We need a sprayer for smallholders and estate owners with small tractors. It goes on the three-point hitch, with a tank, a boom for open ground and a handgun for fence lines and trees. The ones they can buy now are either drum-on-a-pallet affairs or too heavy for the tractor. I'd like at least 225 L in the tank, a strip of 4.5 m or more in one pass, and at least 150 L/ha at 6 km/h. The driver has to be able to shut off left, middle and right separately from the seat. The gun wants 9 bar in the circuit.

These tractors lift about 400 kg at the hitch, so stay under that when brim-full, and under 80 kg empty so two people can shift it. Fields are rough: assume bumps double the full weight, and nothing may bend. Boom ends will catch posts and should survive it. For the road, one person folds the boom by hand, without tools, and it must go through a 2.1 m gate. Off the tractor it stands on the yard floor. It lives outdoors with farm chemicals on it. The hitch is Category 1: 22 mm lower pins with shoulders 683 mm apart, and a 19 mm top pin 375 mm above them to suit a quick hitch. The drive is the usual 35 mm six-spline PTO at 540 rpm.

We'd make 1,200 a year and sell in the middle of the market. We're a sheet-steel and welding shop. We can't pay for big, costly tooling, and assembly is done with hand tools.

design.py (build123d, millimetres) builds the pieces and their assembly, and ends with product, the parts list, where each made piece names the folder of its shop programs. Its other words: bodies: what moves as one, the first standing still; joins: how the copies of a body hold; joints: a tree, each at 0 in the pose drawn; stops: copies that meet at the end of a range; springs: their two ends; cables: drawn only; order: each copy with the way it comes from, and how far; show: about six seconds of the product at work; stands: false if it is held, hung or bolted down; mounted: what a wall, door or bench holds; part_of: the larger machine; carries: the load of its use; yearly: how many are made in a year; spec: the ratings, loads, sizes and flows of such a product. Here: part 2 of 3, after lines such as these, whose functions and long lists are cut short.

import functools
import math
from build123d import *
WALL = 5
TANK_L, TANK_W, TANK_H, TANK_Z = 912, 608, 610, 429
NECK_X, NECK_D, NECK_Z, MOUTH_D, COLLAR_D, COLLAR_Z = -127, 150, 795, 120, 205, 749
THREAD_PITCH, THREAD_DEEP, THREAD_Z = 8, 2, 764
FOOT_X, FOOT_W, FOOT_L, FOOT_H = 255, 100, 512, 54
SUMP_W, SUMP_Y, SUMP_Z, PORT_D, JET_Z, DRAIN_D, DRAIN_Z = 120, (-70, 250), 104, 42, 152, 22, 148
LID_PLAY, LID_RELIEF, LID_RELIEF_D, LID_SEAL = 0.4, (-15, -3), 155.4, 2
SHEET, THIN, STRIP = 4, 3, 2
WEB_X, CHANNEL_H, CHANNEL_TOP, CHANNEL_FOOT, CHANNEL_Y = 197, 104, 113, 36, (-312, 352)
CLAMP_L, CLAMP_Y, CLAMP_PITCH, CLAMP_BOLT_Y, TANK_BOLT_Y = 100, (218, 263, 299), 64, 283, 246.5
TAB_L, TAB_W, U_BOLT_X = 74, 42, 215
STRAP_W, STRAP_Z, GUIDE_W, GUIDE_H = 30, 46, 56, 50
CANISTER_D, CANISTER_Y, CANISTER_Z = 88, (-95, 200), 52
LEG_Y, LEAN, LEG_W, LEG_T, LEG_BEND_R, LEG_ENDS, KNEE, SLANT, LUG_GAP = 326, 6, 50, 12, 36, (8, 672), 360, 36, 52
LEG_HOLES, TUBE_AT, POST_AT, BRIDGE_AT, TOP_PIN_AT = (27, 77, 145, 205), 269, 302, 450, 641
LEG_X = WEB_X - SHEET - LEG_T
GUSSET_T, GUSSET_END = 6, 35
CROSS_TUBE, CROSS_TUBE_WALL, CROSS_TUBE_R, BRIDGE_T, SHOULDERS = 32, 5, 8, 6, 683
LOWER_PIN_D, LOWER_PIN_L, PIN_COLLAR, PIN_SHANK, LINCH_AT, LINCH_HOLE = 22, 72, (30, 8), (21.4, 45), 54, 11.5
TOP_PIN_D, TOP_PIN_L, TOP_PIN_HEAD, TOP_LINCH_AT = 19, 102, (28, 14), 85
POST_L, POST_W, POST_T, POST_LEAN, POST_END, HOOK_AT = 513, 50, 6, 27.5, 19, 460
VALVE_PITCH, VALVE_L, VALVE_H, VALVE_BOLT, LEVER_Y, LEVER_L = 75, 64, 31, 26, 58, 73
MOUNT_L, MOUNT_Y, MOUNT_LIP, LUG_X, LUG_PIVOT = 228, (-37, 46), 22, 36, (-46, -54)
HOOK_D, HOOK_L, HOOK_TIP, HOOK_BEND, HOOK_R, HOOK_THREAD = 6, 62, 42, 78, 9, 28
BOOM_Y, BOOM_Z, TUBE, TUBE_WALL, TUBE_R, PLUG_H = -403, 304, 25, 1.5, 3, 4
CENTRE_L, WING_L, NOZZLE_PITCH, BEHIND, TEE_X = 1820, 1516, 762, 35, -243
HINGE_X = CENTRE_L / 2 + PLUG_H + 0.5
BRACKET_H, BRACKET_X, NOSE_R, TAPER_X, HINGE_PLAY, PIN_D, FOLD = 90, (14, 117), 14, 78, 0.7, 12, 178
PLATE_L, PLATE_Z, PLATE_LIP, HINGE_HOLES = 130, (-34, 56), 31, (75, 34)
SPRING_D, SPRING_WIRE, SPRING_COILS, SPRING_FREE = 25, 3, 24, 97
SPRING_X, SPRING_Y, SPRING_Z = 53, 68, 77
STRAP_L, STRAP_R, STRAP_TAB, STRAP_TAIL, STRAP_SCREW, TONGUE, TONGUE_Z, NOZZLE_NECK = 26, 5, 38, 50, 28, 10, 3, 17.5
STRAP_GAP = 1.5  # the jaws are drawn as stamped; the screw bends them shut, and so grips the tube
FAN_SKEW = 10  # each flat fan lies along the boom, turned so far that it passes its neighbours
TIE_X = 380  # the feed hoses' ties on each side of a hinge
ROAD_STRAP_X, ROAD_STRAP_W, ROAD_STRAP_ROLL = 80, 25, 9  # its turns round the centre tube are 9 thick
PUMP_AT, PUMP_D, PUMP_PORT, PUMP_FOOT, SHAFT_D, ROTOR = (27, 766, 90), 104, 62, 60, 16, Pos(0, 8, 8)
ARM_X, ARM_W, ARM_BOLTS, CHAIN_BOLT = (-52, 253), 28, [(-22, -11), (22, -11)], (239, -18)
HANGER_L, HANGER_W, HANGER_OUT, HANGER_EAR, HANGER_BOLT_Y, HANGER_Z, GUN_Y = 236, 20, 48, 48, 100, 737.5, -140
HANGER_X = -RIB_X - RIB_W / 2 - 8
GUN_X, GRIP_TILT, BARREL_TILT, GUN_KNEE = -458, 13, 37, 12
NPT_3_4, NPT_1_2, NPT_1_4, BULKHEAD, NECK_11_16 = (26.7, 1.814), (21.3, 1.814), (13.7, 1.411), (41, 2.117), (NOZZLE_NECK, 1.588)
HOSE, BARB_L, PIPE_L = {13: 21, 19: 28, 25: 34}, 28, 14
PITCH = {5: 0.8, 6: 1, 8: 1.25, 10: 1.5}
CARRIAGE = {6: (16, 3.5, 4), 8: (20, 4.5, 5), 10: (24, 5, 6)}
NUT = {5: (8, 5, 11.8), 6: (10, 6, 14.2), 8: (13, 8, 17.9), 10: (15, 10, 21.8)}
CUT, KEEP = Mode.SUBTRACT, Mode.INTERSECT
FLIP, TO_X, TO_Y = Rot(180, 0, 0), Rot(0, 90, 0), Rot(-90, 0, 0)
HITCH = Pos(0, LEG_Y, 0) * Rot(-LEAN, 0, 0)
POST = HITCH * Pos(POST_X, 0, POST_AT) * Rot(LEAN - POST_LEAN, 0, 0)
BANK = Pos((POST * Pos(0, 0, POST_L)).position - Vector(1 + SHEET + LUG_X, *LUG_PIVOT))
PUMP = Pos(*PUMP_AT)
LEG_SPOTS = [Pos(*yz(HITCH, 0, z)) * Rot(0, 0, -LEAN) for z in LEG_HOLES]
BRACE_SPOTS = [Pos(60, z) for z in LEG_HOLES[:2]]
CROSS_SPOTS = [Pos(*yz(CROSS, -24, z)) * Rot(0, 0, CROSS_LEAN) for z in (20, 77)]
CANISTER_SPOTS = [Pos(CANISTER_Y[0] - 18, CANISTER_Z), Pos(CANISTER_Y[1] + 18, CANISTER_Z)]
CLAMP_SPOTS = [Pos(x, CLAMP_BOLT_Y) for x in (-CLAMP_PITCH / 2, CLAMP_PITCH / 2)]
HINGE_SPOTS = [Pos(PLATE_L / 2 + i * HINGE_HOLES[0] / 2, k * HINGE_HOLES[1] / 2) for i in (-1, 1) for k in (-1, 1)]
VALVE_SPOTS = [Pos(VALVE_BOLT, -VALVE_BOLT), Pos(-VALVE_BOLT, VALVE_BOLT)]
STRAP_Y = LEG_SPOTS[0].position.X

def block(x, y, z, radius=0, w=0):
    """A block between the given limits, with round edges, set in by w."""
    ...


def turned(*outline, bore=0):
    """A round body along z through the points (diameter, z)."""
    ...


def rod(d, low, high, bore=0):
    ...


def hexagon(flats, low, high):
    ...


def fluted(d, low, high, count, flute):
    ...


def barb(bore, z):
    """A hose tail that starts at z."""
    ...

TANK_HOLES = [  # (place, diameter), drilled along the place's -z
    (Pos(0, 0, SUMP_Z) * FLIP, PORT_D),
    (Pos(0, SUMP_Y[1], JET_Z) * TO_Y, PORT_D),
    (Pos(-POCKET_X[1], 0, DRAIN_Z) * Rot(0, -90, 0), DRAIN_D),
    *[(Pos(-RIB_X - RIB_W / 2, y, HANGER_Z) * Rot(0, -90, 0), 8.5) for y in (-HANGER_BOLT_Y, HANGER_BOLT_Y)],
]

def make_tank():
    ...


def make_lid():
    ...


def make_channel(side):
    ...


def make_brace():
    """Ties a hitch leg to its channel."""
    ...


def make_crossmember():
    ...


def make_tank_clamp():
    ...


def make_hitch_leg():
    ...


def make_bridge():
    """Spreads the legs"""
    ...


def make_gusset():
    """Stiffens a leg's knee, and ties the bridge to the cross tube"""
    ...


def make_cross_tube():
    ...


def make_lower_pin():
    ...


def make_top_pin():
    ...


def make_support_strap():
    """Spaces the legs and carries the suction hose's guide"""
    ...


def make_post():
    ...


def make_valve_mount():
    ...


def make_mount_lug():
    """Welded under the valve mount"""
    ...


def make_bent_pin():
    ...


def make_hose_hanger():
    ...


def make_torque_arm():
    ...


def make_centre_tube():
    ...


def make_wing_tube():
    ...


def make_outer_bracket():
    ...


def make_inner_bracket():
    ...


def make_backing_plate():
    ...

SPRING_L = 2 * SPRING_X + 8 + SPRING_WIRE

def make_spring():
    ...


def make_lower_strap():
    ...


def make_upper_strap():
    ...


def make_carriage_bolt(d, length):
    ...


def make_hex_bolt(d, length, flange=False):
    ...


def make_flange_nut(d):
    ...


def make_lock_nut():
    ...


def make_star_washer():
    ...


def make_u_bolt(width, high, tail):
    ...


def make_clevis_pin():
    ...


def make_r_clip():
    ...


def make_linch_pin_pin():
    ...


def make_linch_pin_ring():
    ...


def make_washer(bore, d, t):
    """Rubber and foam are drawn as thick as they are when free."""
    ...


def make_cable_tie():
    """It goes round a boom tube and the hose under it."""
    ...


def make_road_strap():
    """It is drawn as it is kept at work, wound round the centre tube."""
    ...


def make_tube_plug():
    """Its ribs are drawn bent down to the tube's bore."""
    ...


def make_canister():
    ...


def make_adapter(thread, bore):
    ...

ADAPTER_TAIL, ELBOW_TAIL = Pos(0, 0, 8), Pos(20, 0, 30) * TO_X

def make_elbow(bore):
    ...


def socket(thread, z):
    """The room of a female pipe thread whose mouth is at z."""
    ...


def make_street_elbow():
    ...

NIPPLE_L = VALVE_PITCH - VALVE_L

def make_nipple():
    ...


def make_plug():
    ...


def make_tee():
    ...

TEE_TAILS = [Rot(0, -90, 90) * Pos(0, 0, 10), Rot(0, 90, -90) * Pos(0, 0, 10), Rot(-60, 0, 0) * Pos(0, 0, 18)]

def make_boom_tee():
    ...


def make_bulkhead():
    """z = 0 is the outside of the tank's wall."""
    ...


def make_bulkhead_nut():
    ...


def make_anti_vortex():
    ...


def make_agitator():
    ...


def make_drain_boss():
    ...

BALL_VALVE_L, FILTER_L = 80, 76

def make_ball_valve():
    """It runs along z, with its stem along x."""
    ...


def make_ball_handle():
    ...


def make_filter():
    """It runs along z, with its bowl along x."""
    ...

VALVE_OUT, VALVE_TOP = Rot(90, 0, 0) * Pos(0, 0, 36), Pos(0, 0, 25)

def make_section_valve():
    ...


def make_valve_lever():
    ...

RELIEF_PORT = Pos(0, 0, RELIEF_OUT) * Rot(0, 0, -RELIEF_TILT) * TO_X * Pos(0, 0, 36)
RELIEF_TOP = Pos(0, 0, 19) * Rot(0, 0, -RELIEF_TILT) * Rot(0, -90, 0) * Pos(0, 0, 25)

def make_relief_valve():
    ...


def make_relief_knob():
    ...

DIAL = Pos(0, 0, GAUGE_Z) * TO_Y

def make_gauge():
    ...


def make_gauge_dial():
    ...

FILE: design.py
def make_gauge_pointer():
    with BuildPart() as pointer:
        with BuildSketch(Plane.XY.offset(12.8)):
            Circle(3)
            Polygon((-8, -1.5), (22, -0.3), (22, 0.3), (-8, 1.5), align=None, rotation=135)
        extrude(amount=0.6)
    return pointer.part


NOZZLE_TAILS = [Pos(0, 0, 21) * Rot(0, a, -a) * Pos(0, 0, 20) for a in (90, -90)]  # the clamps' screws lie on top, clear of a folded wing

def make_nozzle_body(tails):
    """z = 0 is the top of its strap; the neck has the 11/16-16 nozzle thread."""
    with BuildPart() as body:
        add([block((-12.5, 12.5), (-12.5, 12.5), (0, 4)), turned((NOZZLE_NECK, -13), (NOZZLE_NECK, 0), (21, 0), (21, 36), (26, 38), (26, 42), (17, 56))])
        add(fluted(31, 42, 50, 8, 6))
        for tail in NOZZLE_TAILS[:tails]:
            add([tail * rod(15, -20, 0), tail * barb(13, 0)])
        add([rod(11, -13, 30), rod(7, 53, 56), *[tail * rod(9.5, -20, BARB_L) for tail in NOZZLE_TAILS[:tails]]], mode=CUT)
    return body.part


def make_nozzle_adapter():
    with BuildPart() as adapter:
        add([turned((19, -33), (19, -21), (28, -21), (28, -18), (21, -17), (21, -STRIP), bore=11), block((-12.5, 12.5), (-11, 11), (-STRIP - 3, -STRIP))])
        add(Pos(0, 0, -27) * TO_X * rod(4, -13, 13))  # bayonet lugs
        add([rod(NOZZLE_NECK, -15, 0), rod(11, -33, 0)], mode=CUT)
    return adapter.part


def make_tip_screen():
    with BuildPart() as screen:
        add(turned((18, -36), (18, -33), (9, -33), (9, -16)))
        add([rod(7, -36, -17), block((-5, 5), (-1.5, 1.5), (-31, -19))], mode=CUT)
    return screen.part


def make_spray_tip():
    with BuildPart() as tip:
        add(turned((10, -74), (12, -73), (12, -38), (15, -38), (15, -36)))
        add([rod(5, -70, -36), rod(2.4, -74, -70), Rot(0, 0, FAN_SKEW) * block((-7, 7), (-0.8, 0.8), (-74, -71))], mode=CUT)
    return tip.part


def make_tip_cap():
    with BuildPart() as cap:
        add([turned((21, -53), (21, -50), (18, -50), (20, -42), (29, -38), (29, -21)), Rot(0, 0, 90) * block((-17, 17), (-1.5, 1.5), (-46, -30))])
        add([rod(19.2, -38, -21), rod(12.2, -53, -21), block((-15, 15), (-2.2, 2.2), (-29, -24.8))], mode=CUT)
    return cap.part


def make_hose_clamp(bore, with_hose=False):
    """On a hose that moves, it is drawn with the ring of hose that it squeezes"""
    d = HOSE[bore] - 0.6
    with BuildPart() as clamp:
        add([rod(d + 1.4, -4, 4, bore + 1 if with_hose else d), Pos(d / 2 + 3.3, 0, 0) * TO_Y * rod(6, -6, 8)])
    return clamp.part


def make_pump():
    """Its shaft runs along y, off centre."""
    r = PUMP_D / 2
    with BuildPart() as pump:
        add(TO_Y * turned((PUMP_D - 14, -35), (PUMP_D, -30), (PUMP_D, -21), (PUMP_D - 3, -20), (PUMP_D, -19), (PUMP_D, 18), (PUMP_D - 12, 29)))
        add(ROTOR * TO_Y * turned((30, -72), (34, -68), (44, -68), (48, -64), (52, -50), (66, -42), (66, 20), (52, 26), (48, 56)))
        add([TO_X * rod(40, -PUMP_PORT, PUMP_PORT), block((-32, 32), (-22, 0), (-PUMP_FOOT, -30))])
        for a in range(45, 360, 90):
            add([Rot(0, a, 0) * Pos(r, 0, 0) * TO_Y * part for part in (rod(18, -32, 12), hexagon(13, -38, -32))])
            add(Rot(0, a, 0) * block((r - 16, r - 3), (20, 34), (-7, 7)))
        add([TO_X * rod(19, -PUMP_PORT, PUMP_PORT), *[Rot(0, a, 0) * socket(NPT_3_4, PUMP_PORT) for a in (-90, 90)], ROTOR * TO_Y * rod(SHAFT_D + 0.05, 20, 56)], mode=CUT)
        add([Pos(x, y, -PUMP_FOOT) * rod(8, 0, 16) for x, y in ARM_BOLTS], mode=CUT)
    return pump.part


def make_pump_shaft():
    with BuildPart() as shaft:
        add(TO_Y * rod(SHAFT_D, 20.5, 96))
        add(block((-8, 8), (62, 96), (SHAFT_D / 2 - 1, SHAFT_D)), mode=CUT)
    return shaft.part


SET_SCREWS = [Pos(0, y, SHAFT_D / 2 + 11) for y in (70, 86)]


def make_coupler():
    """Its socket takes the ISO 500 type 1 PTO shaft: 35 mm, six splines."""
    with BuildPart() as coupler:
        add(TO_Y * turned((42, 60), (42, 94), (46, 98), (46, 104), (70, 104), (70, 108), (60, 110), (60, 154)))
        add([Rot(0, a, 0) * block((29, 32), (112, 150), (-1, 1)) for a in range(0, 360, 18)])
        add([TO_Y * rod(SHAFT_D + 0.05, 60, 97), TO_Y * rod(29.6, 106, 154), TO_Y * rod(54, 146, 154), block((20, 35), (147, 154), (-4, 4))], mode=CUT)
        with BuildSketch(Plane.XZ.offset(-106)):
            with PolarLocations(14, 6):
                Rectangle(8, 8.7)
            Circle(17.5, mode=KEEP)
        extrude(amount=-48, mode=CUT)
        add([place * rod(8, -14, 5) for place in SET_SCREWS], mode=CUT)
    return coupler.part


def make_set_screw():
    with BuildPart() as screw:
        add(turned((5.5, -12), (8, -10.7), (8, 0)))
        add(hexagon(4, -4, 0), mode=CUT)
    return screw.part


GRIP = Pos(0, 0, GUN_KNEE) * Rot(GRIP_TILT - 90, 0, 0)
BARREL = Pos(0, 0, GUN_KNEE) * Rot(BARREL_TILT + 90, 0, 0)
TRIGGER_AT, GUN_TAIL = (0, 26, -7), GRIP * Pos(0, 0, 166)


def make_gun():
    """It hangs by the eye at its origin, and points to -y."""
    with BuildPart() as gun:
        with BuildSketch(Plane.YZ):
            Polygon((-30, 4), (-14, -16), (-10, 4), (40, 4), (34, 33), (20, 31), (14, 38), (-10, 36), align=None)
        extrude(amount=12, both=True)
        add([block(x, (14, 36), (-14, 8)) for x in ((-12, -8.2), (8.2, 12))])
        add([Pos(0, 0, -3) * TO_X * rod(22, -2, 2), Pos(0, 1, 0) * hexagon(14, 35, 43)])
        add([GRIP * block((-11, 11), (-13, 13), (20, 126), 6), GRIP * turned((21, 120), (20, 152), (24, 152), (24, 166)), GUN_TAIL * barb(13, 0)])
        add([GRIP * block((x - 2, x + 2), (3, 16), (z, z + 4)) for x in (-11, 11) for z in range(46, 110, 9)], mode=CUT)
        add(BARREL * turned((26, 10), (26, 42), (20, 44), (20, 66), (24, 66), (24, 136), (32, 140), (34, 200), (38, 200), (66, 236)))
        add([BARREL * fluted(*size) for size in ((31, 68, 84, 8, 6), (43, 140, 158, 8, 9), (39, 158, 199, 8, 7))])
        side = BARREL * Pos(0, 0, 55) * TO_X
        add([side * rod(17, -15, 17), side * fluted(21, 17, 25, 6, 6), side * block((0, 48), (-4, 4), (16, 22), 2)])  # pattern lever
        add([BARREL * turned((30, 202), (62, 236)), BARREL * rod(2.5, 190, 236), BARREL * rod(8, -4, 190), GRIP * rod(9, -4, 166 + BARB_L), Pos(0, 0, -3) * TO_X * rod(12, -14, 14)], mode=CUT)
        add(Pos(*TRIGGER_AT) * TO_X * rod(4, -9, 9))
    return gun.part


def make_trigger():
    with BuildPart() as trigger:
        with BuildSketch(Plane.YZ):
            Circle(7)
            Polygon((0, -6), (30, 0), (92, -2), (106, -9), (109, -5), (94, 4), (28, 7), (0, 6), align=None)
            Circle(2.1, mode=CUT)
        extrude(amount=8, both=True)
    return trigger.part


def make_hose(name):
    """It runs from a tail at its origin to the tail end."""
    bore, end, way = HOSES[name]
    a, b = [[(tail * Pos(0, 0, z)).position for z in range(1, BARB_L + 4, 10)] for tail in (Pos(), end)]
    with BuildPart() as hose:
        with BuildLine() as path:
            Spline(*a, *way, *b[::-1], tangents=((0, 0, 1), -end.z_axis.direction), tangent_scalars=(1, 1)) if way else Line(a[0], b[0])
        with BuildSketch(Plane(a[0])):
            Circle(HOSE[bore] / 2)
            Circle(bore / 2, mode=CUT)
        sweep(path=path.wire())
    return hose.part


# Where each copy stands, and how it gets there; a copy comes from its own +z unless another way is given

AT, HOSES, JOINS = {}, {}, []


def put(name, *places, way=(0, 0, 1), travel=40, **how):
    """Places copies of a piece, and gives the steps that fit them."""
    steps = []
    for place in places:
        AT.setdefault(name, []).append(place)
        heading = list((place * Pos(way)).position - place.position)
        steps.append({"put": [last(name)], **how, **({} if {"path", "in_place", "along"} & set(how) else {"from": heading, "travel": travel})})
    return steps


def last(name):
    return f"{name}-{len(AT[name])}"


def unit(*parts, **how):
    """The pieces (name, place) of a bought unit go in together."""
    steps = [step for name, place in parts for step in put(name, place, **how)]
    return [{**steps[0], "put": copies_in(steps)}]


def group(name, *steps, way=(0, 0, 1), travel=100):
    """What is built aside, and then put in as one."""
    return [{"group": name, "steps": sum(steps, [])}, {"put": ["@" + name], "from": list(way), "travel": travel}]


def copies_in(steps):
    return [copy for step in steps for copy in (copies_in(step["steps"]) if "group" in step else step["put"]) if copy[0] != "@"]


def nuts(d, *places):
    return put(f"Nut M{d}", *places, travel=2 * d + 8)


def bolted(d, length, grip, places):
    """Carriage bolts, each with a flange nut."""
    return put(f"Bolt M{d}x{length}", *places, travel=length + 1) + nuts(d, *[place * Pos(0, 0, -grip) * FLIP for place in places])


def across(spots, x, sides=(1, -1)):
    """Spots of the side view, on the faces at x that look outward."""
    return [Plane.YZ.location * spot * Rot(90 - 90 * side, 0, 0) * Pos(0, 0, x) for side in sides for spot in spots]


def tail(name, number, local):
    """A hose tail: the copy that has it, and its place."""
    return f"{name}-{number}", AT[name][number - 1] * local


def feed_clamp(fitting, place):
    steps = put("Feed clamp", place * CLAMP_SEAT)
    JOINS.append([last("Feed clamp"), fitting, "clamp"])
    return steps


def hose(name, bore, start, end, *way):
    """Lays a hose from tail to tail through the points of way."""
    back = start[1].inverse()
    HOSES[name] = bore, back * end[1], [(back * Pos(point)).position for point in way]
    steps = put(name, start[1], in_place="threaded")  # it is bent into place and pushed on
    for fitting, place in (start, end):
        steps += put(f"Hose clamp {bore}", place * CLAMP_SEAT, along=last(name))
        JOINS.extend([[last(name), fitting, "press"], [last(f"Hose clamp {bore}"), last(name), "clamp"]])
    return steps


HALF_TURN, INSIDE, CLAMP_SEAT = Rot(0, 0, 180), (0, 0, -1), Pos(0, 0, BARB_L / 2) * Rot(0, 0, -90)
BOTH = (Pos(), HALF_TURN)
LOWER_PINS = [HITCH * Pos(0, (LEG_W + CROSS_TUBE) / 2, TUBE_AT) * turn * Pos(SHOULDERS / 2, 0, 0) for turn in BOTH]
GUSSETS = HITCH * Pos(0, (LEG_W - GUSSET_T) / 2, 0)
TOP_LINK = HITCH * Pos(LUG_GAP / 2 + LEG_T, 0, TOP_PIN_AT) * HALF_TURN
GUIDE = Pos(0, STRAP_Y, STRAP_Z) * Rot(0, 0, 90)
CLAMPS = [Pos(x, 0, CHANNEL_H) * turn for x in (FOOT_X, -FOOT_X) for turn in BOTH]
SUMP, JET, DRAIN, *HANGER_BOLTS = [place for place, _ in TANK_HOLES]
SUCTION = SUMP * Pos(0, 0, 18) * Rot(0, 0, -90)
SHUT_OFF = SUCTION * ELBOW_TAIL * Pos(0, 0, 20 + NIPPLE_L + BALL_VALVE_L / 2) * Rot(0, 0, -90)
FILTER = SHUT_OFF * Pos(0, 0, BALL_VALVE_L / 2 + NIPPLE_L + FILTER_L / 2)
FILTER_OUT, JET_IN, DRAIN_VALVE = FILTER * Pos(0, 0, FILTER_L / 2), JET * Pos(0, 0, 18), DRAIN * Pos(0, 0, 6 + BALL_VALVE_L / 2)
LID = Pos(NECK_X, 0, NECK_Z + LID_SEAL) * Rot(0, 0, 360 * LID_SEAL / THREAD_PITCH)
HANGER, GUN = Pos(HANGER_X, 0, HANGER_Z), Pos(GUN_X, GUN_Y, HANGER_Z)
VALVES = [BANK * Pos(k * VALVE_PITCH, 0, 0) for k in (-1, 0, 1)]
BANK_IN, RELIEF = VALVES[0] * Rot(0, -90, 0) * Pos(0, 0, VALVE_L / 2) * Rot(0, 0, -90), VALVES[2] * TO_X * Pos(0, 0, VALVE_L / 2)
PUMP_IN, PUMP_OUT = [PUMP * Rot(0, a, 0) * Pos(0, 0, PUMP_PORT) * Rot(0, 0, -90) for a in (90, -90)]
ARM, TEE = PUMP * Pos(0, 0, -PUMP_FOOT), Pos(0, 325, 440) * HALF_TURN
BOOM = Pos(0, BOOM_Y, BOOM_Z)
HINGES = {side: BOOM * Pos(side * HINGE_X, -BEHIND, 0) for side in (1, -1)}
NOZZLES = {k: BOOM * Pos(k * NOZZLE_PITCH, -BEHIND, 0) * Rot(0, 0, 180 * (k > 0)) for k in range(-3, 4)}
BOOM_TEE = Pos(TEE_X, 0, NOZZLE_TAILS[0].position.Z) * NOZZLES[0]
STOP_OUT = -(Rot(0, 0, -FOLD) * Pos(HINGE_SPOTS[-1].position.X, BEHIND - TUBE / 2 - SHEET - CARRIAGE[8][1])).position.Y - CARRIAGE[8][1]

def frame():
    leg_bolts = [*across(LEG_SPOTS[:1], WEB_X + SHEET), *across(LEG_SPOTS[1:2], WEB_X + SHEET), *across(LEG_SPOTS[2:], WEB_X)]
    linch_holes = [*[pin * Pos(LINCH_AT, 0, LOWER_PIN_D / 2) for pin in LOWER_PINS], TOP_LINK * Pos(TOP_LINCH_AT, 0, TOP_PIN_D / 2)]
    guide_feet = [GUIDE * Pos(0, k * GUIDE_W / 2, 0) for k in (-1, 1)]
    return [
        *put("Hitch leg", *[HITCH * turn for turn in BOTH]),
        *put("Bridge", HITCH * Pos(0, 0, BRIDGE_AT), way=(0, 1, 0), travel=60),
        *put("Gusset", GUSSETS, way=(0, -1, 0), travel=60),
        *put("Gusset", GUSSETS * HALF_TURN, way=(0, 1, 0), travel=60),
        *put("Cross tube", HITCH * Pos(0, (LEG_W + CROSS_TUBE) / 2, TUBE_AT), way=(0, 1, 0)),
        *put("Lower pin", *[pin * TO_X for pin in LOWER_PINS], travel=60),
        *put("Brace", Pos(WEB_X - SHEET, 0, 0), Pos(-WEB_X, 0, 0), way=(0, -1, 0), travel=100),
        *put("Right channel", Pos(WEB_X, 0, 0), way=(1, 0, 0)),
        *put("Left channel", Pos(-WEB_X, 0, 0), way=(-1, 0, 0)),
        *put("Support strap", Pos(0, STRAP_Y, 0), way=(0, 1, 0), travel=60),
        *bolted(10, 35, 2 * SHEET + LEG_T + THIN, leg_bolts[:2]),
        *bolted(10, 35, 2 * SHEET + LEG_T, leg_bolts[2:4]),
        *bolted(10, 30, SHEET + LEG_T, leg_bolts[4:]),
        *bolted(10, 25, 2 * SHEET, across(BRACE_SPOTS, WEB_X + SHEET)),
        *put("Crossmember", Pos(), way=(0, -1, 0), travel=100),
        *bolted(8, 20, 2 * SHEET, across(CROSS_SPOTS, WEB_X + SHEET)),
        *put("Canister", Pos(WEB_X + SHEET, 0, CANISTER_Z), way=(1, 0, 0), travel=120),
        *bolted(6, 20, 2 * SHEET, across(CANISTER_SPOTS[:1], WEB_X + 2 * SHEET, [1])),
        *bolted(6, 20, 3 * SHEET, across(CANISTER_SPOTS[1:], WEB_X + 2 * SHEET, [1])),
        *group("guide", put("Hose guide", GUIDE), put("Nut M8", *guide_feet, way=INSIDE)),
        *nuts(8, *[foot * Pos(0, 0, -THIN) * FLIP for foot in guide_feet]),
        *put("Top pin", TOP_LINK * TO_X, way=INSIDE, travel=TOP_PIN_L + 5),
        # a linch pin goes in with its ring swung open, and the ring is then snapped shut
        *[step for hole in linch_holes for step in unit(("Linch pin", hole * Rot(0, 0, -90)), ("Linch ring", hole * Rot(0, 0, -90)), travel=60)],
    ]


def through_neck(place, back):
    """The way of a piece that is fitted from inside the tank."""
    start = (place * Pos(0, 0, -back)).position
    moves = [start - place.position, Vector(0, 0, TANK_Z - start.Z), Vector(NECK_X - start.X, -start.Y, 0), Vector(0, 0, TANK_H)]
    return [list(move) for move in moves]


def tank():
    ear = HANGER * Pos(THIN - HANGER_OUT, GUN_Y, 0) * TO_X * HALF_TURN
    steps = put("Tank", Pos())
    for port in (SUMP, JET):
        steps += put("Gasket", port * FLIP * Pos(0, 0, WALL), path=through_neck(port, 40))  # the nut squeezes it from 2.5 to 2
        steps += put("Bulkhead", port, path=through_neck(port, 40)) + put("Bulkhead nut", port)
    inner_ends = [port * FLIP * Pos(0, 0, WALL + 18) for port in (SUMP, JET)]
    seats = [bolt * FLIP * Pos(0, 0, WALL) for bolt in HANGER_BOLTS]
    sealed = (("Rubber washer", 0), ("Seal washer", 1.6), ("Hanger bolt", 3.2))  # the rubber is squeezed from 2 to 1.6
    return group(
        "tank",
        steps,
        put("Agitator", inner_ends[1], path=[[0, -20, 0], [0, 0, 270], [NECK_X, -169, 0], [0, 0, TANK_H]]),
        put("Anti-vortex plate", inner_ends[0], path=through_neck(inner_ends[0] * FLIP, 40)),
        *[put(name, seat * Pos(0, 0, z), path=[[30, 0, 0], *through_neck(Pos(30 + z, 0, 0) * seat, 0)[1:]]) for seat in seats for name, z in sealed],
        nuts(8, *HANGER_BOLTS),
        group(
            "hanger",
            group(
                "hook",
                put("Bent pin", ear * Pos(0, 0, 8) * FLIP),
                unit(("Gun", GUN), ("Trigger", GUN * Pos(*TRIGGER_AT)), way=(1, 0, 0), travel=70),
                put("Nut M6", ear * Pos(0, 0, -THIN) * FLIP, way=INSIDE),
            ),
            put("Hose hanger", HANGER, way=(1, 0, 0)),
            nuts(6, ear),
            way=(-1, 0, 0),
        ),
        nuts(8, *[bolt * Pos(0, 0, 8 + THIN) for bolt in HANGER_BOLTS]),
        put("Drain boss", DRAIN),
        unit(("Ball valve", DRAIN_VALVE), ("Ball", DRAIN_VALVE * Rot(90, 0, 0))),
        put("Elbow 19", JET_IN),
        put("Street elbow", SUCTION),
        put("Nipple", SUCTION * ELBOW_TAIL * Pos(0, 0, 20)),
        unit(("Ball valve", SHUT_OFF), ("Ball", SHUT_OFF)),
        put("Nipple", SHUT_OFF * Pos(0, 0, BALL_VALVE_L / 2)),
        put("Filter", FILTER),
        put("Suction adapter", FILTER_OUT),
        *[
            group(f"clamp {k}", put("Tank clamp", clamp), put("Bolt M10x80", clamp * Pos(0, TANK_BOLT_Y, FOOT_H + THIN), travel=85), way=clamp.y_axis.direction)
            for k, clamp in enumerate(CLAMPS)
        ],
        travel=300,
    ) + [
        *nuts(10, *[clamp * Pos(0, TANK_BOLT_Y, -SHEET) * FLIP for clamp in CLAMPS]),
        *bolted(8, 20, THIN + SHEET, [clamp * spot * Pos(0, 0, THIN) for clamp in CLAMPS for spot in CLAMP_SPOTS]),
        {"group": "lid", "steps": put("Lid", LID) + put("Lid gasket", LID * FLIP, travel=50)},  # the neck squeezes the foam from 3 to 2
        {"put": ["@lid"], "from": [0, 0, 1], "travel": 40, "lead": THREAD_PITCH, "at": list(LID.position)},
    ]


def controls():
    """Post and mount each pivot on one bolt, the post from upright to 50 degrees; they are drawn locked by their toothed washers"""
    foot, head = HITCH * Pos(LEG_X, 0, POST_AT) * Rot(0, -90, 0), POST * Pos(POST_T, 0, POST_L) * TO_X
    hook, dial = POST * Pos(POST_T, 0, HOOK_AT) * TO_X * HALF_TURN, VALVES[2] * VALVE_TOP * DIAL
    valves = [unit(("Section valve", valve), ("Lever", valve * Pos(0, LEVER_Y, 0)), way=(1, 0, 0)) for valve in VALVES]
    feet = [valve * spot * Pos(0, 0, 5 - VALVE_H) for valve in VALVES for spot in VALVE_SPOTS]
    nipples = [put("Nipple", valve * TO_X * Pos(0, 0, VALVE_L / 2)) for valve in VALVES[:2]]
    return [
        *put("Bolt M10x35", foot),
        *put("Star washer", foot * Pos(0, 0, -LEG_T) * FLIP),
        *put("Post", POST, way=(1, 0, 0)),
        *put("Lock nut", foot * Pos(0, 0, -LEG_T - 1 - POST_T) * FLIP),
        *group("post hook", put("Bent pin", hook * Pos(0, 0, 8) * FLIP), put("Nut M6", hook * Pos(0, 0, -POST_T) * FLIP, way=INSIDE), way=(-1, 0, 0)),
        *nuts(6, hook),
        *put("Bolt M10x25", head),
        *put("Star washer", head * Pos(0, 0, -POST_T) * FLIP),
        *group(
            "bank",
            valves[0], nipples[0], valves[1], nipples[1], valves[2],
            group("mount", put("Valve mount", BANK * Pos(0, 0, -VALVE_H)), put("Mount lug", BANK * Pos(LUG_X, 0, 0), way=INSIDE), way=INSIDE),
            put("Valve bolt", *feet),
            nuts(6, *[place * Pos(0, 0, -5 - THIN) * FLIP for place in feet]),
            put("Elbow 19", BANK_IN),
            put("Valve adapter", *[valve * VALVE_OUT for valve in VALVES]),
            unit(("Relief valve", RELIEF), ("Relief knob", RELIEF)),
            put("Bypass adapter", RELIEF * RELIEF_PORT),
            put("Plug", VALVES[0] * VALVE_TOP, VALVES[1] * VALVE_TOP, RELIEF * RELIEF_TOP),
            unit(("Gauge", VALVES[2] * VALVE_TOP), ("Dial", dial), ("Pointer", dial)),
            way=(-1, 0, 0), travel=30,
        ),
        *put("Lock nut", head * Pos(0, 0, -POST_T - 1 - SHEET) * FLIP),
    ]


def pump():
    chain_bolt = ARM * Pos(CHAIN_BOLT[0], -ARM_W, CHAIN_BOLT[1]) * Rot(90, 0, 0)
    return group(
        "pump",
        unit(("Pump", PUMP), ("Pump shaft", PUMP * ROTOR)),
        put("Coupler", PUMP * ROTOR, way=(0, 1, 0)),
        put("Set screw, thread lock", *[PUMP * ROTOR * screw for screw in SET_SCREWS]),
        put("Elbow 25", PUMP_IN),
        put("Elbow 19", PUMP_OUT),
        put("Torque arm", ARM, way=INSIDE),
        put("Arm bolt", *[ARM * Pos(x, y, -THIN) * FLIP for x, y in ARM_BOLTS]),
        put("Bolt M8x20", chain_bolt),
        put("Washer", chain_bolt * Pos(0, 0, -THIN) * FLIP),
        nuts(8, chain_bolt * Pos(0, 0, -THIN - 2.5) * FLIP),
        way=(0, 1, 0),
    )


def nozzle(k):
    """The straps are hooked together and slid on from the tube's end."""
    straps, body = BOOM * Pos(k * NOZZLE_PITCH, 0, 0), NOZZLES[k]
    screw = straps * Pos(0, STRAP_SCREW, STRAP_GAP + STRIP)
    pair = put("Lower strap", straps) + put("Upper strap", straps, path=[[0, 4.5, 0], [0, 0, 30]])
    steps = group(f"straps {k}", pair, way=(-1 if k < 0 else 1, 0, 0), travel=CENTRE_L / 2 + STRAP_L)
    steps += put("Strap screw", screw) + nuts(5, screw * Pos(0, 0, -STRAP_GAP - 2 * STRIP) * FLIP) + put("End nozzle" if k % 2 else "Nozzle", body)
    return steps + unit(*[(name, body) for name in ("Nozzle adapter", "Screen", "Tip", "Tip cap")], way=INSIDE)


def hinge_half(side, wing):
    """A bracket and a backing plate that sandwich the tube, and the bolt for the spring."""
    pin, out, web = HINGES[side], side if wing else -side, BEHIND - TUBE / 2 - SHEET
    bolts = [pin * Pos(out * spot.position.X, web, spot.position.Y) * Rot(90, 0, 0) for spot in HINGE_SPOTS]
    lip = pin * Pos(out * SPRING_X, SPRING_Y, PLATE_Z[1])
    steps = put("Inner bracket" if wing else "Outer bracket", pin * Rot(0, 90 - 90 * out, 0), way=(0, -1, 0))
    steps += put("Backing plate", pin * Pos(min(0, out * PLATE_L), 0, 0), way=(0, 1, 0))
    if not wing:  # the long bolt stops the folded wing
        stop = bolts.pop()
        steps += group(f"stop {side}", put("Bolt M8x80", stop * Pos(0, 0, web + STOP_OUT)), put("Nut M8", stop, way=INSIDE, travel=60), way=(0, -1, 0))
        steps += nuts(8, stop * Pos(0, 0, -TUBE - 2 * SHEET) * FLIP)
    steps += bolted(8, 45, TUBE + 2 * SHEET, bolts)
    steps += group(f"spring bolt {side} {wing}", put("Spring bolt", lip * Pos(0, 0, SPRING_Z + SPRING_D / 2 + 0.5 - PLATE_Z[1])), put("Nut M8", lip, way=INSIDE))
    return steps + nuts(8, lip * Pos(0, 0, -SHEET) * FLIP)


def plugs(middle, length):
    steps = put("Tube plug", *[middle * Rot(0, a, 0) * Pos(0, 0, length / 2) for a in (90, -90)])
    JOINS.extend([plug, last("Centre tube" if length == CENTRE_L else "Wing tube"), "press"] for plug in copies_in(steps))
    return steps


def road_strap():
    """Wound up and buckled, it is slid on from the tube's end."""
    steps = put("Road strap", BOOM * Pos(ROAD_STRAP_X, 0, 0), way=(1, 0, 0), travel=CENTRE_L / 2)
    JOINS.append([last("Road strap"), last("Centre tube"), "tie"])
    return steps


def centre():
    seats = [BOOM * Pos(x, 0, -TUBE / 2) for x in (-U_BOLT_X, U_BOLT_X)]
    return [
        *group("centre", put("Centre tube", BOOM), nozzle(0), road_strap(), nozzle(1), nozzle(-1), plugs(BOOM, CENTRE_L), hinge_half(1, False), hinge_half(-1, False), way=(0, -1, 0)),
        *put("U-bolt", *seats, travel=60),
        *nuts(8, *[seat * Pos(0, k * HINGE_HOLES[1] / 2, -SHEET) * FLIP for seat in seats for k in (-1, 1)]),
    ]


def wing(side):
    tube = BOOM * Pos(side * (HINGE_X + PLUG_H + 0.5 + WING_L / 2), 0, 0)
    steps = put("Wing tube", tube) + nozzle(2 * side) + nozzle(3 * side) + plugs(tube, WING_L) + hinge_half(side, True)
    steps += hose("Boom hose", 13, tail("Nozzle", len(AT["Nozzle"]), NOZZLE_TAILS[1]), tail("End nozzle", len(AT["End nozzle"]), NOZZLE_TAILS[0]))
    return group(f"wing {side}", steps, way=(side, 0, 0))


def tie(x, tube):
    steps = put("Cable tie", BOOM * Pos(x, 0, 0), in_place="tied")
    JOINS.append([last("Cable tie"), tube, "tie"])
    return steps


def hinge_pin(side):
    head = HINGES[side] * Pos(0, 0, BRACKET_H / 2)
    return [
        *put("Clevis pin", head, travel=105),
        *put("Washer", head * Pos(0, 0, -BRACKET_H) * FLIP),
        *put("R-clip", head * Pos(0, 0, -94.5), way=(-1, 0, 0)),
        *put("Spring", HINGES[side] * Pos(-SPRING_L / 2, SPRING_Y, SPRING_Z) * TO_X * Rot(0, 0, 90), way=(1, 0, 0)),
    ]


FEEDS = [  # from each valve down behind the hitch
    [*bend, (x, 345, 250), (x, 335, 130), (x, 270, 70), (x, 0, 68), (x, -190, 75), (x, -262, 130)]
    for x, bend in (
        (75, [(78, 484, 788), (72, 384, 712), (65, 327, 599)]),
        (100, [(150, 465, 778), (138, 371, 690), (118, 328, 599)]),
        (125, [(218, 450, 768), (198, 364, 678), (173, 329, 574)]),
    )
]
# The pump stays on the PTO shaft as the hitch moves, from 580 above its place here to 200 below
SUCTION_SLACK = [(0, STRAP_Y, 66), (-38, 428, 74), (-94, 514, 207), (-11, 484, 329), (126, 439, 291), (166, 475, 155), (134, 560, 97)]
PUMP_SLACK = [(-95, 631, 81), (-180, 553, 56), (-207, 449, 47), (-87, 314, 95), (13, 321, 228)]
BYPASS = [(302, 540, 645), (305, 462, 527), (312, 395, 425), (305, 345, 325), (250, 312, 262), (193, 302, 236), (129, 299, 182)]
# The gun's hose is 9 m long; one of its turns is drawn
GUN_COIL = [(-431, 127, 802), (-425, 232, 662), (-468, 225, 550), (-488, 20, 400), (-472, -150, 510), (-420, -181, 641), (-400, -137, 767), (-400, 5, 813),
            (-400, 100, 790), (-402, 172, 700), (-425, 250, 570), (-405, 305, 490), (-320, 328, 445)]


def hoses():
    """Sump to pump, pump to tee, tee to gun and valves, valves to boom, relief to agitator."""
    feed_tails = [tail("Valve adapter", k, ADAPTER_TAIL) for k in (1, 2, 3)]
    return [
        *put("Tee", TEE, travel=500),
        *put("Gun adapter", TEE * TO_X * Pos(0, 0, 34)),
        *put("Boom tee", BOOM_TEE),
        *hose("Suction hose", 25, tail("Suction adapter", 1, ADAPTER_TAIL), tail("Elbow 25", 1, ELBOW_TAIL), *SUCTION_SLACK),
        *hose("Bypass hose", 19, tail("Bypass adapter", 1, ADAPTER_TAIL), tail("Elbow 19", 2, ELBOW_TAIL), *BYPASS),
        *hose("Pump hose", 19, tail("Elbow 19", 3, ELBOW_TAIL), tail("Tee", 1, FLIP * Pos(0, 0, 18)), *PUMP_SLACK),
        *hose("Valve hose", 19, tail("Tee", 1, Pos(0, 0, 18)), tail("Elbow 19", 1, ELBOW_TAIL), (0, 332, 595), (0, 356, 675), (5, 415, 755)),
        *hose("Gun hose", 13, tail("Gun", 1, GUN_TAIL), tail("Gun adapter", 1, ADAPTER_TAIL), *GUN_COIL),
        *hose("Boom hose", 13, tail("Nozzle", 1, NOZZLE_TAILS[0]), tail("End nozzle", 1, NOZZLE_TAILS[0])),
        *hose("Long tee hose", 13, tail("End nozzle", 2, NOZZLE_TAILS[0]), tail("Boom tee", 1, TEE_TAILS[0])),
        *hose("Short tee hose", 13, tail("Nozzle", 1, NOZZLE_TAILS[1]), tail("Boom tee", 1, TEE_TAILS[1])),
        *hose("Centre feed hose", 13, feed_tails[1], tail("Boom tee", 1, TEE_TAILS[2]), *FEEDS[1], (41, -321, 212), (-62, -324, 326), (-149, -320, 379), (-219, -348, 374)),
        *feed_clamp(*feed_tails[0]),
        *feed_clamp(*feed_tails[2]),
        *tie(HINGE_X - TIE_X, "Centre tube-1"),
        *tie(TIE_X - HINGE_X, "Centre tube-1"),
    ]


ORDER = frame() + controls() + tank() + pump() + centre()
WINGS = {side: wing(side) for side in (1, -1)}
WING_FEEDS = {side: feed_clamp(*tail("Nozzle", k + 1, NOZZLE_TAILS[0])) + tie(side * (HINGE_X + TIE_X), f"Wing tube-{k}") for k, side in enumerate(WINGS, 1)}
ORDER += WINGS[1] + hinge_pin(1) + WINGS[-1] + hinge_pin(-1) + hoses() + WING_FEEDS[1] + WING_FEEDS[-1]


def placed(name, piece):
    return [place * piece for place in AT[name]]


if __name__ == "__main__":
    assembly = Compound(children=[
        *placed("Tank", make_tank()),  # Tank
        *placed("Lid", make_lid()),  # Lid
        *placed("Right channel", make_channel(1)),  # Right channel
        *placed("Left channel", make_channel(-1)),  # Left channel
        *placed("Brace", make_brace()),  # Brace
        *placed("Crossmember", make_crossmember()),  # Crossmember
        *placed("Tank clamp", make_tank_clamp()),  # Tank clamp
        *placed("Hitch leg", make_hitch_leg()),  # Hitch leg
        *placed("Bridge", make_bridge()),  # Bridge
        *placed("Gusset", make_gusset()),  # Gusset
        *placed("Cross tube", make_cross_tube()),  # Cross tube
        *placed("Lower pin", make_lower_pin()),  # Lower pin
        *placed("Top pin", make_top_pin()),  # Top pin
        *placed("Support strap", make_support_strap()),  # Support strap
        *placed("Post", make_post()),  # Post
        *placed("Valve mount", make_valve_mount()),  # Valve mount

        *placed("Mount lug", make_mount_lug()),  # Mount lug
        *placed("Bent pin", make_bent_pin()),  # Bent pin
        *placed("Hose hanger", make_hose_hanger()),  # Hose hanger
        *placed("Torque arm", make_torque_arm()),  # Torque arm

        *placed("Centre tube", make_centre_tube()),  # Centre tube
        *placed("Wing tube", make_wing_tube()),  # Wing tube
        *placed("Outer bracket", make_outer_bracket()),  # Outer bracket
        *placed("Inner bracket", make_inner_bracket()),  # Inner bracket
        *placed("Backing plate", make_backing_plate()),  # Backing plate
        *placed("Spring", make_spring()),  # Spring
        *placed("Lower strap", make_lower_strap()),  # Lower strap
        *placed("Upper strap", make_upper_strap()),  # Upper strap
        *placed("Bolt M6x20", make_carriage_bolt(6, 20)),  # Bolt M6x20
        *placed("Bolt M8x20", make_carriage_bolt(8, 20)),  # Bolt M8x20
        *placed("Bolt M8x45", make_carriage_bolt(8, 45)),  # Bolt M8x45
        *placed("Bolt M8x80", make_carriage_bolt(8, 80)),  # Bolt M8x80
        *placed("Bolt M10x25", make_carriage_bolt(10, 25)),  # Bolt M10x25
        *placed("Bolt M10x30", make_carriage_bolt(10, 30)),  # Bolt M10x30
        *placed("Bolt M10x35", make_carriage_bolt(10, 35)),  # Bolt M10x35
        *placed("Bolt M10x80", make_carriage_bolt(10, 80)),  # Bolt M10x80
        *placed("Nut M5", make_flange_nut(5)),  # Nut M5
        *placed("Nut M6", make_flange_nut(6)),  # Nut M6
        *placed("Nut M8", make_flange_nut(8)),  # Nut M8
        *placed("Nut M10", make_flange_nut(10)),  # Nut M10
        *placed("Strap screw", make_hex_bolt(5, 12)),  # Strap screw
        *placed("Hanger bolt", make_hex_bolt(8, 30)),  # Hanger bolt
        *placed("Spring bolt", make_hex_bolt(8, 50)),  # Spring bolt
        *placed("Arm bolt", make_hex_bolt(8, 16, flange=True)),  # Arm bolt
        *placed("Valve bolt", make_hex_bolt(6, 16, flange=True)),  # Valve bolt
        *placed("Set screw, thread lock", make_set_screw()),  # Set screw, thread lock
        *placed("Washer", make_washer(13, 24, 2.5)),  # Washer
        *placed("Seal washer", make_washer(8.4, 16, 1.6)),  # Seal washer
        *placed("Rubber washer", make_washer(8, 16, 2)),  # Rubber washer
        *placed("Gasket", make_washer(PORT_D, 58, 2.5)),  # Gasket
        *placed("Lid gasket", make_washer(122, 152, 3)),  # Lid gasket
        *placed("U-bolt", make_u_bolt(HINGE_HOLES[1], TUBE, 16)),  # U-bolt
        *placed("Hose guide", make_u_bolt(GUIDE_W, GUIDE_H, 16)),  # Hose guide
        *placed("R-clip", make_r_clip()),  # R-clip
        *placed("Linch pin", make_linch_pin_pin()),  # Linch pin
        *placed("Linch ring", make_linch_pin_ring()),  # Linch ring
        *placed("Anti-vortex plate", make_anti_vortex()),  # Anti-vortex plate
        *placed("Ball", make_ball_handle()),  # Ball
        *placed("Lever", make_valve_lever()),  # Lever
        *placed("Dial", make_gauge_dial()),  # Dial
        *placed("Pointer", make_gauge_pointer()),  # Pointer
        *placed("Lock nut", make_lock_nut()),  # Lock nut
        *placed("Star washer", make_star_washer()),  # Star washer
        *placed("Clevis pin", make_clevis_pin()),  # Clevis pin
        *placed("Cable tie", make_cable_tie()),  # Cable tie
        *placed("Road strap", make_road_strap()),  # Road strap
        *placed("Tube plug", make_tube_plug()),  # Tube plug
        *placed("Canister", make_canister()),  # Canister
        *placed("Bulkhead", make_bulkhead()),  # Bulkhead
        *placed("Bulkhead nut", make_bulkhead_nut()),  # Bulkhead nut
        *placed("Agitator", make_agitator()),  # Agitator
        *placed("Drain boss", make_drain_boss()),  # Drain boss
        *placed("Ball valve", make_ball_valve()),  # Ball valve
        *placed("Filter", make_filter()),  # Filter
        *placed("Street elbow", make_street_elbow()),  # Street elbow
        *placed("Nipple", make_nipple()),  # Nipple
        *placed("Plug", make_plug()),  # Plug
        *placed("Tee", make_tee()),  # Tee
        *placed("Boom tee", make_boom_tee()),  # Boom tee
        *placed("Section valve", make_section_valve()),  # Section valve
        *placed("Relief valve", make_relief_valve()),  # Relief valve
        *placed("Relief knob", make_relief_knob()),  # Relief knob
        *placed("Gauge", make_gauge()),  # Gauge
        *placed("Pump", make_pump()),  # Pump
        *placed("Pump shaft", make_pump_shaft()),  # Pump shaft
        *placed("Coupler", make_coupler()),  # Coupler
        *placed("Gun", make_gun()),  # Gun
        *placed("Trigger", make_trigger()),  # Trigger
        *placed("Nozzle adapter", make_nozzle_adapter()),  # Nozzle adapter
        *placed("Tip cap", make_tip_cap()),  # Tip cap
        *placed("Nozzle", make_nozzle_body(2)),  # Nozzle
        *placed("End nozzle", make_nozzle_body(1)),  # End nozzle
        *placed("Screen", make_tip_screen()),  # Screen
        *placed("Tip", make_spray_tip()),  # Tip
        *placed("Elbow 19", make_elbow(19)),  # Elbow 19
        *placed("Elbow 25", make_elbow(25)),  # Elbow 25
        *placed("Suction adapter", make_adapter(NPT_3_4, 25)),  # Suction adapter
        *placed("Bypass adapter", make_adapter(NPT_3_4, 19)),  # Bypass adapter
        *placed("Gun adapter", make_adapter(NPT_3_4, 13)),  # Gun adapter
        *placed("Valve adapter", make_adapter(NPT_1_2, 13)),  # Valve adapter
        *placed("Hose clamp 13", make_hose_clamp(13)),  # Hose clamp 13
        *placed("Hose clamp 19", make_hose_clamp(19)),  # Hose clamp 19
        *placed("Hose clamp 25", make_hose_clamp(25)),  # Hose clamp 25
        *placed("Feed clamp", make_hose_clamp(13, with_hose=True)),  # Feed clamp
        *placed("Suction hose", make_hose("Suction hose")),  # Suction hose
        *placed("Bypass hose", make_hose("Bypass hose")),  # Bypass hose
        *placed("Pump hose", make_hose("Pump hose")),  # Pump hose
        *placed("Valve hose", make_hose("Valve hose")),  # Valve hose
        *placed("Gun hose", make_hose("Gun hose")),  # Gun hose
        *placed("Boom hose", make_hose("Boom hose")),  # Boom hose
        *placed("Long tee hose", make_hose("Long tee hose")),  # Long tee hose
        *placed("Short tee hose", make_hose("Short tee hose")),  # Short tee hose
        *placed("Centre feed hose", make_hose("Centre feed hose")),  # Centre feed hose
    ])


def made(material, finish):
    return {"material": material, "finish": finish}


def bought(name, material="PP", finish="black plastic", *threads, **more):
    return {"bought": name, "material": material, "finish": finish, **({"threads": list(threads)} if threads else {}), **more}


def hardware(name, *threads, **more):
    return bought(name + ", zinc plated", "zinc steel", "zinc steel", *threads, **more)


def fitting(name, *threads, **more):
    return bought(name, "PP", "dark grey plastic", *threads, **more)


def male(size, root=Pos(), length=PIPE_L):
    """A thread that runs from root along its -z."""
    d, pitch = size if isinstance(size, tuple) else (size, PITCH[size])
    return {"male": True, "d": d, "pitch": pitch, "from": list(root.position), "to": list((root * Pos(0, 0, -length)).position)}


def female(size, mouth, length=PIPE_L + 2):
    return {**male(size, mouth, length), "male": False}


def ends(size, half, along=Pos()):
    return [female(size, along * turn * Pos(0, 0, half)) for turn in (Pos(), FLIP)]


def hinge(name, moves, place, axis, span=None, **more):
    return {"name": name, "type": "hinge", "on": "frame", "moves": moves, "at": list(place.position), "axis": list(axis), **({"range": span} if span else {}), **more}


def spring_eye(side, out):
    return list((HINGES[side] * Pos(out * side * SPRING_L / 2, SPRING_Y, SPRING_Z)).position)


def feed(side):
    """A wing's feed hose: it is tied under the tubes and hangs slack under the hinge."""
    valve, body = tail("Valve adapter", side + 2, ADAPTER_TAIL)[1], SIDES[side]
    barb = NOZZLES[2 * side] * NOZZLE_TAILS[0]
    under = lambda x, sag=0: (side * (HINGE_X + x), BOOM_Y, BOOM_Z - (TUBE + HOSE[13]) / 2 - sag)
    near = [(valve * Pos(0, 0, 1)).position, (valve * Pos(0, 0, BARB_L)).position, *FEEDS[side + 1], (75 + side * 70, -332, 168), (side * 215, -380, 212)]
    near += [under(-TIE_X - 200, 22), under(-TIE_X - 40, 1), under(-TIE_X), under(40 - TIE_X, 1), under(-190, 35), under(-60, 62)]
    far = [under(130, 52), under(TIE_X - 40, 1), under(TIE_X), Vector(under(TIE_X + 80, -10)) - (0, 26, 0), (barb * Pos(0, 0, BARB_L)).position, (barb * Pos(0, 0, 1)).position]
    points = [Vector(point) for point in near + far]
    ways = [(b - a).normalized() for a, b in zip(points[:1] + points, points[1:] + points[-1:])]
    through = [["frame" if k < len(near) else body, list(point), list(way)] for k, (point, way) in enumerate(zip(points, ways))]
    return {"d": HOSE[13], "finish": "black rubber", "through": through}


SIDES, SECTIONS = {1: "right wing", -1: "left wing"}, ["left section", "centre section", "right section"]
COATED, STRONG = made("mild steel S235", "grey paint"), made("structural steel S355", "grey paint")
MADE = {
    "Tank": made("HDPE", "white plastic"),  # a UV-stabilised moulding powder
    "Lid": made("HDPE", "black plastic"),
    **dict.fromkeys(["Right channel", "Left channel", "Brace", "Crossmember", "Tank clamp", "Support strap", "Valve mount", "Mount lug", "Hose hanger", "Torque arm"], COATED),
    **dict.fromkeys(["Outer bracket", "Inner bracket", "Backing plate"], COATED),
    **dict.fromkeys(["Hitch leg", "Bridge", "Gusset", "Cross tube", "Lower pin", "Post", "Centre tube", "Wing tube"], STRONG),
    **dict.fromkeys(["Lower strap", "Upper strap"], made("steel DC01", "zinc steel")),
    "Top pin": made("steel C45", "zinc steel"),
    "Bent pin": {**made("bolt steel 23MnB4", "zinc steel"), "threads": [male(6, FLIP, HOOK_THREAD)]},
    "Spring": made("spring steel", "zinc steel"),
}
BALL_VALVE = "ball valve 3/4 NPT, single union, 10.3 bar"
SECTION_VALVE = "sprayer section valve 3/4 NPT with cam lever, 10.3 bar"
RELIEF_VALVE = "pressure relief valve 3/4 NPT, adjustable to 10.3 bar"  # its lock ring is drawn as one with the body
GAUGE = "pressure gauge 63 mm, 0 to 11 bar, 1/4 NPT"
ROLLER_PUMP = "six-roller pump, 36.7 L/min at 540 rpm, 20 bar"
HANDGUN = "spray gun with trigger and drift guard, 13 mm barb, 10.3 bar"  # its catch, pattern lever and guard are drawn fixed
LINCH_PIN = "linch pin 11 x 45, shaft up to 32, DIN 11023"
QUICK_TIP = "quarter-turn nozzle outlet 11/16-16 with screen, gasket and 110 degree air-induction tip, 1.5 L/min at 2.8 bar"
BOUGHT = {
    **{
        f"Bolt M{d}x{l}": hardware(f"carriage bolt M{d} x {l}, DIN 603, class 8.8, fully threaded", male(d, Pos(0, 0, -CARRIAGE[d][2] - 0.5), l - CARRIAGE[d][2] - 0.5))
        for d, l in ((6, 20), (8, 20), (8, 45), (8, 80), (10, 25), (10, 30), (10, 35), (10, 80))
    },
    **{f"Nut M{d}": hardware(f"serrated flange nut M{d}, DIN 6923", female(d, FLIP, high)) for d, (_, high, _) in NUT.items()},
    "Strap screw": {"bought": "ISO4017 M5x12"},
    "Hanger bolt": {"bought": "ISO4017 M8x30", "material": "stainless steel 304", "finish": "stainless steel"},
    "Spring bolt": {"bought": "ISO4017 M8x50"},
    "Set screw, thread lock": {"bought": "ISO4026 M8x12"},
    "Arm bolt": hardware("serrated flange bolt M8 x 16, DIN 6921", male(8, Pos(), 16)),
    "Valve bolt": hardware("flange bolt M6 x 16, DIN 6921", male(6, Pos(), 16)),
    "Lock nut": hardware("nylon-insert nut M10, ISO 7040", female(10, FLIP, 11.4)),
    "Star washer": hardware("toothed lock washer 7/16 inch, 11.5 x 32 x 1"),
    "U-bolt": hardware("square U-bolt M8 for 25 mm tube", *[male(8, Pos(0, k * HINGE_HOLES[1] / 2, 5), 21) for k in (-1, 1)]),
    "Hose guide": hardware("square U-bolt M8, 48 mm inside", *[male(8, Pos(0, k * GUIDE_W / 2, 14), 30) for k in (-1, 1)]),
    "Clevis pin": hardware("clevis pin ISO 2341 B 12 x 100"),
    "R-clip": bought("R-clip 2.5 mm for a 12 mm pin", "spring steel", "zinc steel", flexible=True),
    "Linch pin": bought(LINCH_PIN, "mild steel", "zinc steel"),
    "Linch ring": bought(LINCH_PIN, "spring steel", "zinc steel"),
    "Seal washer": {"bought": "ISO7089 M8", "material": "stainless steel 304", "finish": "stainless steel"},
    "Rubber washer": bought("flat gasket 8 x 16 x 2, EPDM", "rubber EPDM", "black rubber"),
    "Lid gasket": bought("flat gasket 122 x 152 x 3, closed-cell EPDM foam", "foam", "black rubber"),
    "Cable tie": bought("cable tie 4.8 x 200, UV-stabilised nylon, 220 N", "PA6"),
    "Road strap": bought("strap 25 x 900 with cam buckle, UV-stabilised nylon", "PA6"),
    "Washer": {"bought": "ISO7089 M12"},
    "Tube plug": bought("tube end plug for tube 25 x 25 x 1-2.5", "LDPE"),
    "Canister": bought("manual canister 88 mm with screw cap", "HDPE", grams=250),
    "Bulkhead": fitting("bulkhead fitting 3/4 NPT", male(BULKHEAD, Pos(0, 0, 18), 21), female(NPT_3_4, Pos(0, 0, 18)), female(NPT_3_4, FLIP * Pos(0, 0, WALL + 18))),
    "Gasket": bought("flat gasket 42 x 58 x 2.5, EPDM", "rubber EPDM", "black rubber"),
    "Bulkhead nut": fitting("nut for a bulkhead fitting, 41 mm thread", female(BULKHEAD, FLIP, 12)),
    "Anti-vortex plate": fitting("anti-vortex fitting 3/4 NPT", male(NPT_3_4)),
    "Agitator": fitting("jet agitator 3/4 NPT", male(NPT_3_4)),
    "Drain boss": bought("spin-weld boss 3/4 NPT", "HDPE", "white plastic", male(NPT_3_4, Pos(0, 0, 6 + PIPE_L))),
    "Ball valve": fitting(BALL_VALVE, *ends(NPT_3_4, BALL_VALVE_L / 2)),
    "Ball": bought(BALL_VALVE, "PP", "#c0281e plastic"),
    "Filter": fitting("line strainer 3/4 NPT, 50 mesh", *ends(NPT_3_4, FILTER_L / 2)),
    "Street elbow": fitting("street elbow 3/4 NPT", male(NPT_3_4), female(NPT_3_4, ELBOW_TAIL * Pos(0, 0, 20))),
    "Nipple": fitting("hex nipple 3/4 NPT, 10.3 bar", male(NPT_3_4), male(NPT_3_4, Pos(0, 0, NIPPLE_L) * FLIP)),
    "Plug": fitting("hex plug 1/4 NPT, 10.3 bar", male(NPT_1_4, Pos(), 10)),
    "Tee": fitting("tee, 19 mm barbs, branch 3/4 NPT, 10.3 bar", female(NPT_3_4, TO_X * Pos(0, 0, 34))),
    "Boom tee": fitting("tee, 13 mm barbs, 10.3 bar"),
    **{f"Elbow {bore}": fitting(f"elbow 3/4 NPT x {bore} mm barb, 10.3 bar", male(NPT_3_4)) for bore in (19, 25)},
    **{f"{use} adapter": fitting(f"hose adapter 3/4 NPT x {bore} mm barb, 10.3 bar", male(NPT_3_4)) for use, bore in (("Suction", 25), ("Bypass", 19), ("Gun", 13))},
    "Valve adapter": fitting("hose adapter 1/2 NPT x 13 mm barb, 10.3 bar", male(NPT_1_2)),
    "Section valve": fitting(SECTION_VALVE, *ends(NPT_3_4, VALVE_L / 2, TO_X), female(NPT_1_2, VALVE_OUT), female(NPT_1_4, VALVE_TOP, 13)),
    "Lever": fitting(SECTION_VALVE),
    "Relief valve": fitting(RELIEF_VALVE, male(NPT_3_4), female(NPT_3_4, RELIEF_PORT), female(NPT_1_4, RELIEF_TOP, 12), male((34, 2), Pos(0, 0, 104), 30)),
    "Relief knob": fitting(RELIEF_VALVE, female((34, 2), Pos(0, 0, 82) * FLIP, 32)),
    "Gauge": bought(GAUGE, "stainless steel 304", "stainless steel", male(NPT_1_4, Pos(), 11), grams=200),
    "Dial": bought(GAUGE, "aluminium", "white paint"),
    "Pointer": bought(GAUGE, "aluminium", "black paint"),
    "Pump": bought(ROLLER_PUMP, "cast iron", "dark grey paint", *ends(NPT_3_4, PUMP_PORT, TO_X), *[female(8, Pos(x, y, -PUMP_FOOT) * FLIP) for x, y in ARM_BOLTS], grams=4500),
    "Pump shaft": bought(ROLLER_PUMP, "stainless steel 304", "stainless steel"),
    "Coupler": hardware("PTO quick coupler, 35 mm six-spline to 16 mm shaft", *[female(8, screw, 11) for screw in SET_SCREWS]),
    "Gun": fitting(HANDGUN),
    "Trigger": fitting(HANDGUN),
    "Nozzle": bought("nozzle body with check valve, two 13 mm barbs, 11/16-16, 10.3 bar", "PA6", "black plastic", male(NECK_11_16, Pos(), 13)),
    "End nozzle": bought("nozzle body with check valve, one 13 mm barb, 11/16-16, 10.3 bar", "PA6", "black plastic", male(NECK_11_16, Pos(), 13)),
    "Nozzle adapter": bought(QUICK_TIP, "PA6", "black plastic", female(NECK_11_16, Pos(0, 0, -STRIP), 13)),
    "Screen": fitting(QUICK_TIP),
    "Tip": bought(QUICK_TIP, "acetal (POM)", "#c0281e plastic"),
    "Tip cap": bought(QUICK_TIP, "PA6"),
    "Feed clamp": bought(f"worm-drive hose clamp for {HOSE[13]} mm", "stainless steel 304", "stainless steel"),
    **{f"Hose clamp {bore}": bought(f"worm-drive hose clamp for {HOSE[bore]} mm", "stainless steel 304", "stainless steel") for bore in HOSE},
    **{name: bought(f"reinforced EPDM sprayer hose {bore} x {HOSE[bore]} mm, 14 bar, cut to length", "rubber EPDM", "black rubber") for name, (bore, _, _) in HOSES.items()},
}

product = {
    "name": "Three-point hitch sprayer, 227 L, with folding boom and handgun",
    "yearly": 1200,
    "pieces": {**{name: {"folder": name.lower().replace(" ", "_"), **piece} for name, piece in MADE.items()}, **BOUGHT},
    "bodies": {
        "frame": ["Hitch leg-1"],
        **{body: copies_in(WINGS[side] + WING_FEEDS[side]) for side, body in SIDES.items()},
        **{body: [f"Lever-{k}"] for k, body in enumerate(SECTIONS, 1)},
        **{f"linch ring {k}": [f"Linch ring-{k}"] for k in (1, 2, 3)},
        "lid": ["Lid-1", "Lid gasket-1"], "drain": ["Ball-1"], "shut-off": ["Ball-2"], "knob": ["Relief knob-1"], "pointer": ["Pointer-1"], "trigger": ["Trigger-1"],
        "rotor": ["Pump shaft-1", "Coupler-1", "Set screw, thread lock-1", "Set screw, thread lock-2"],
    },
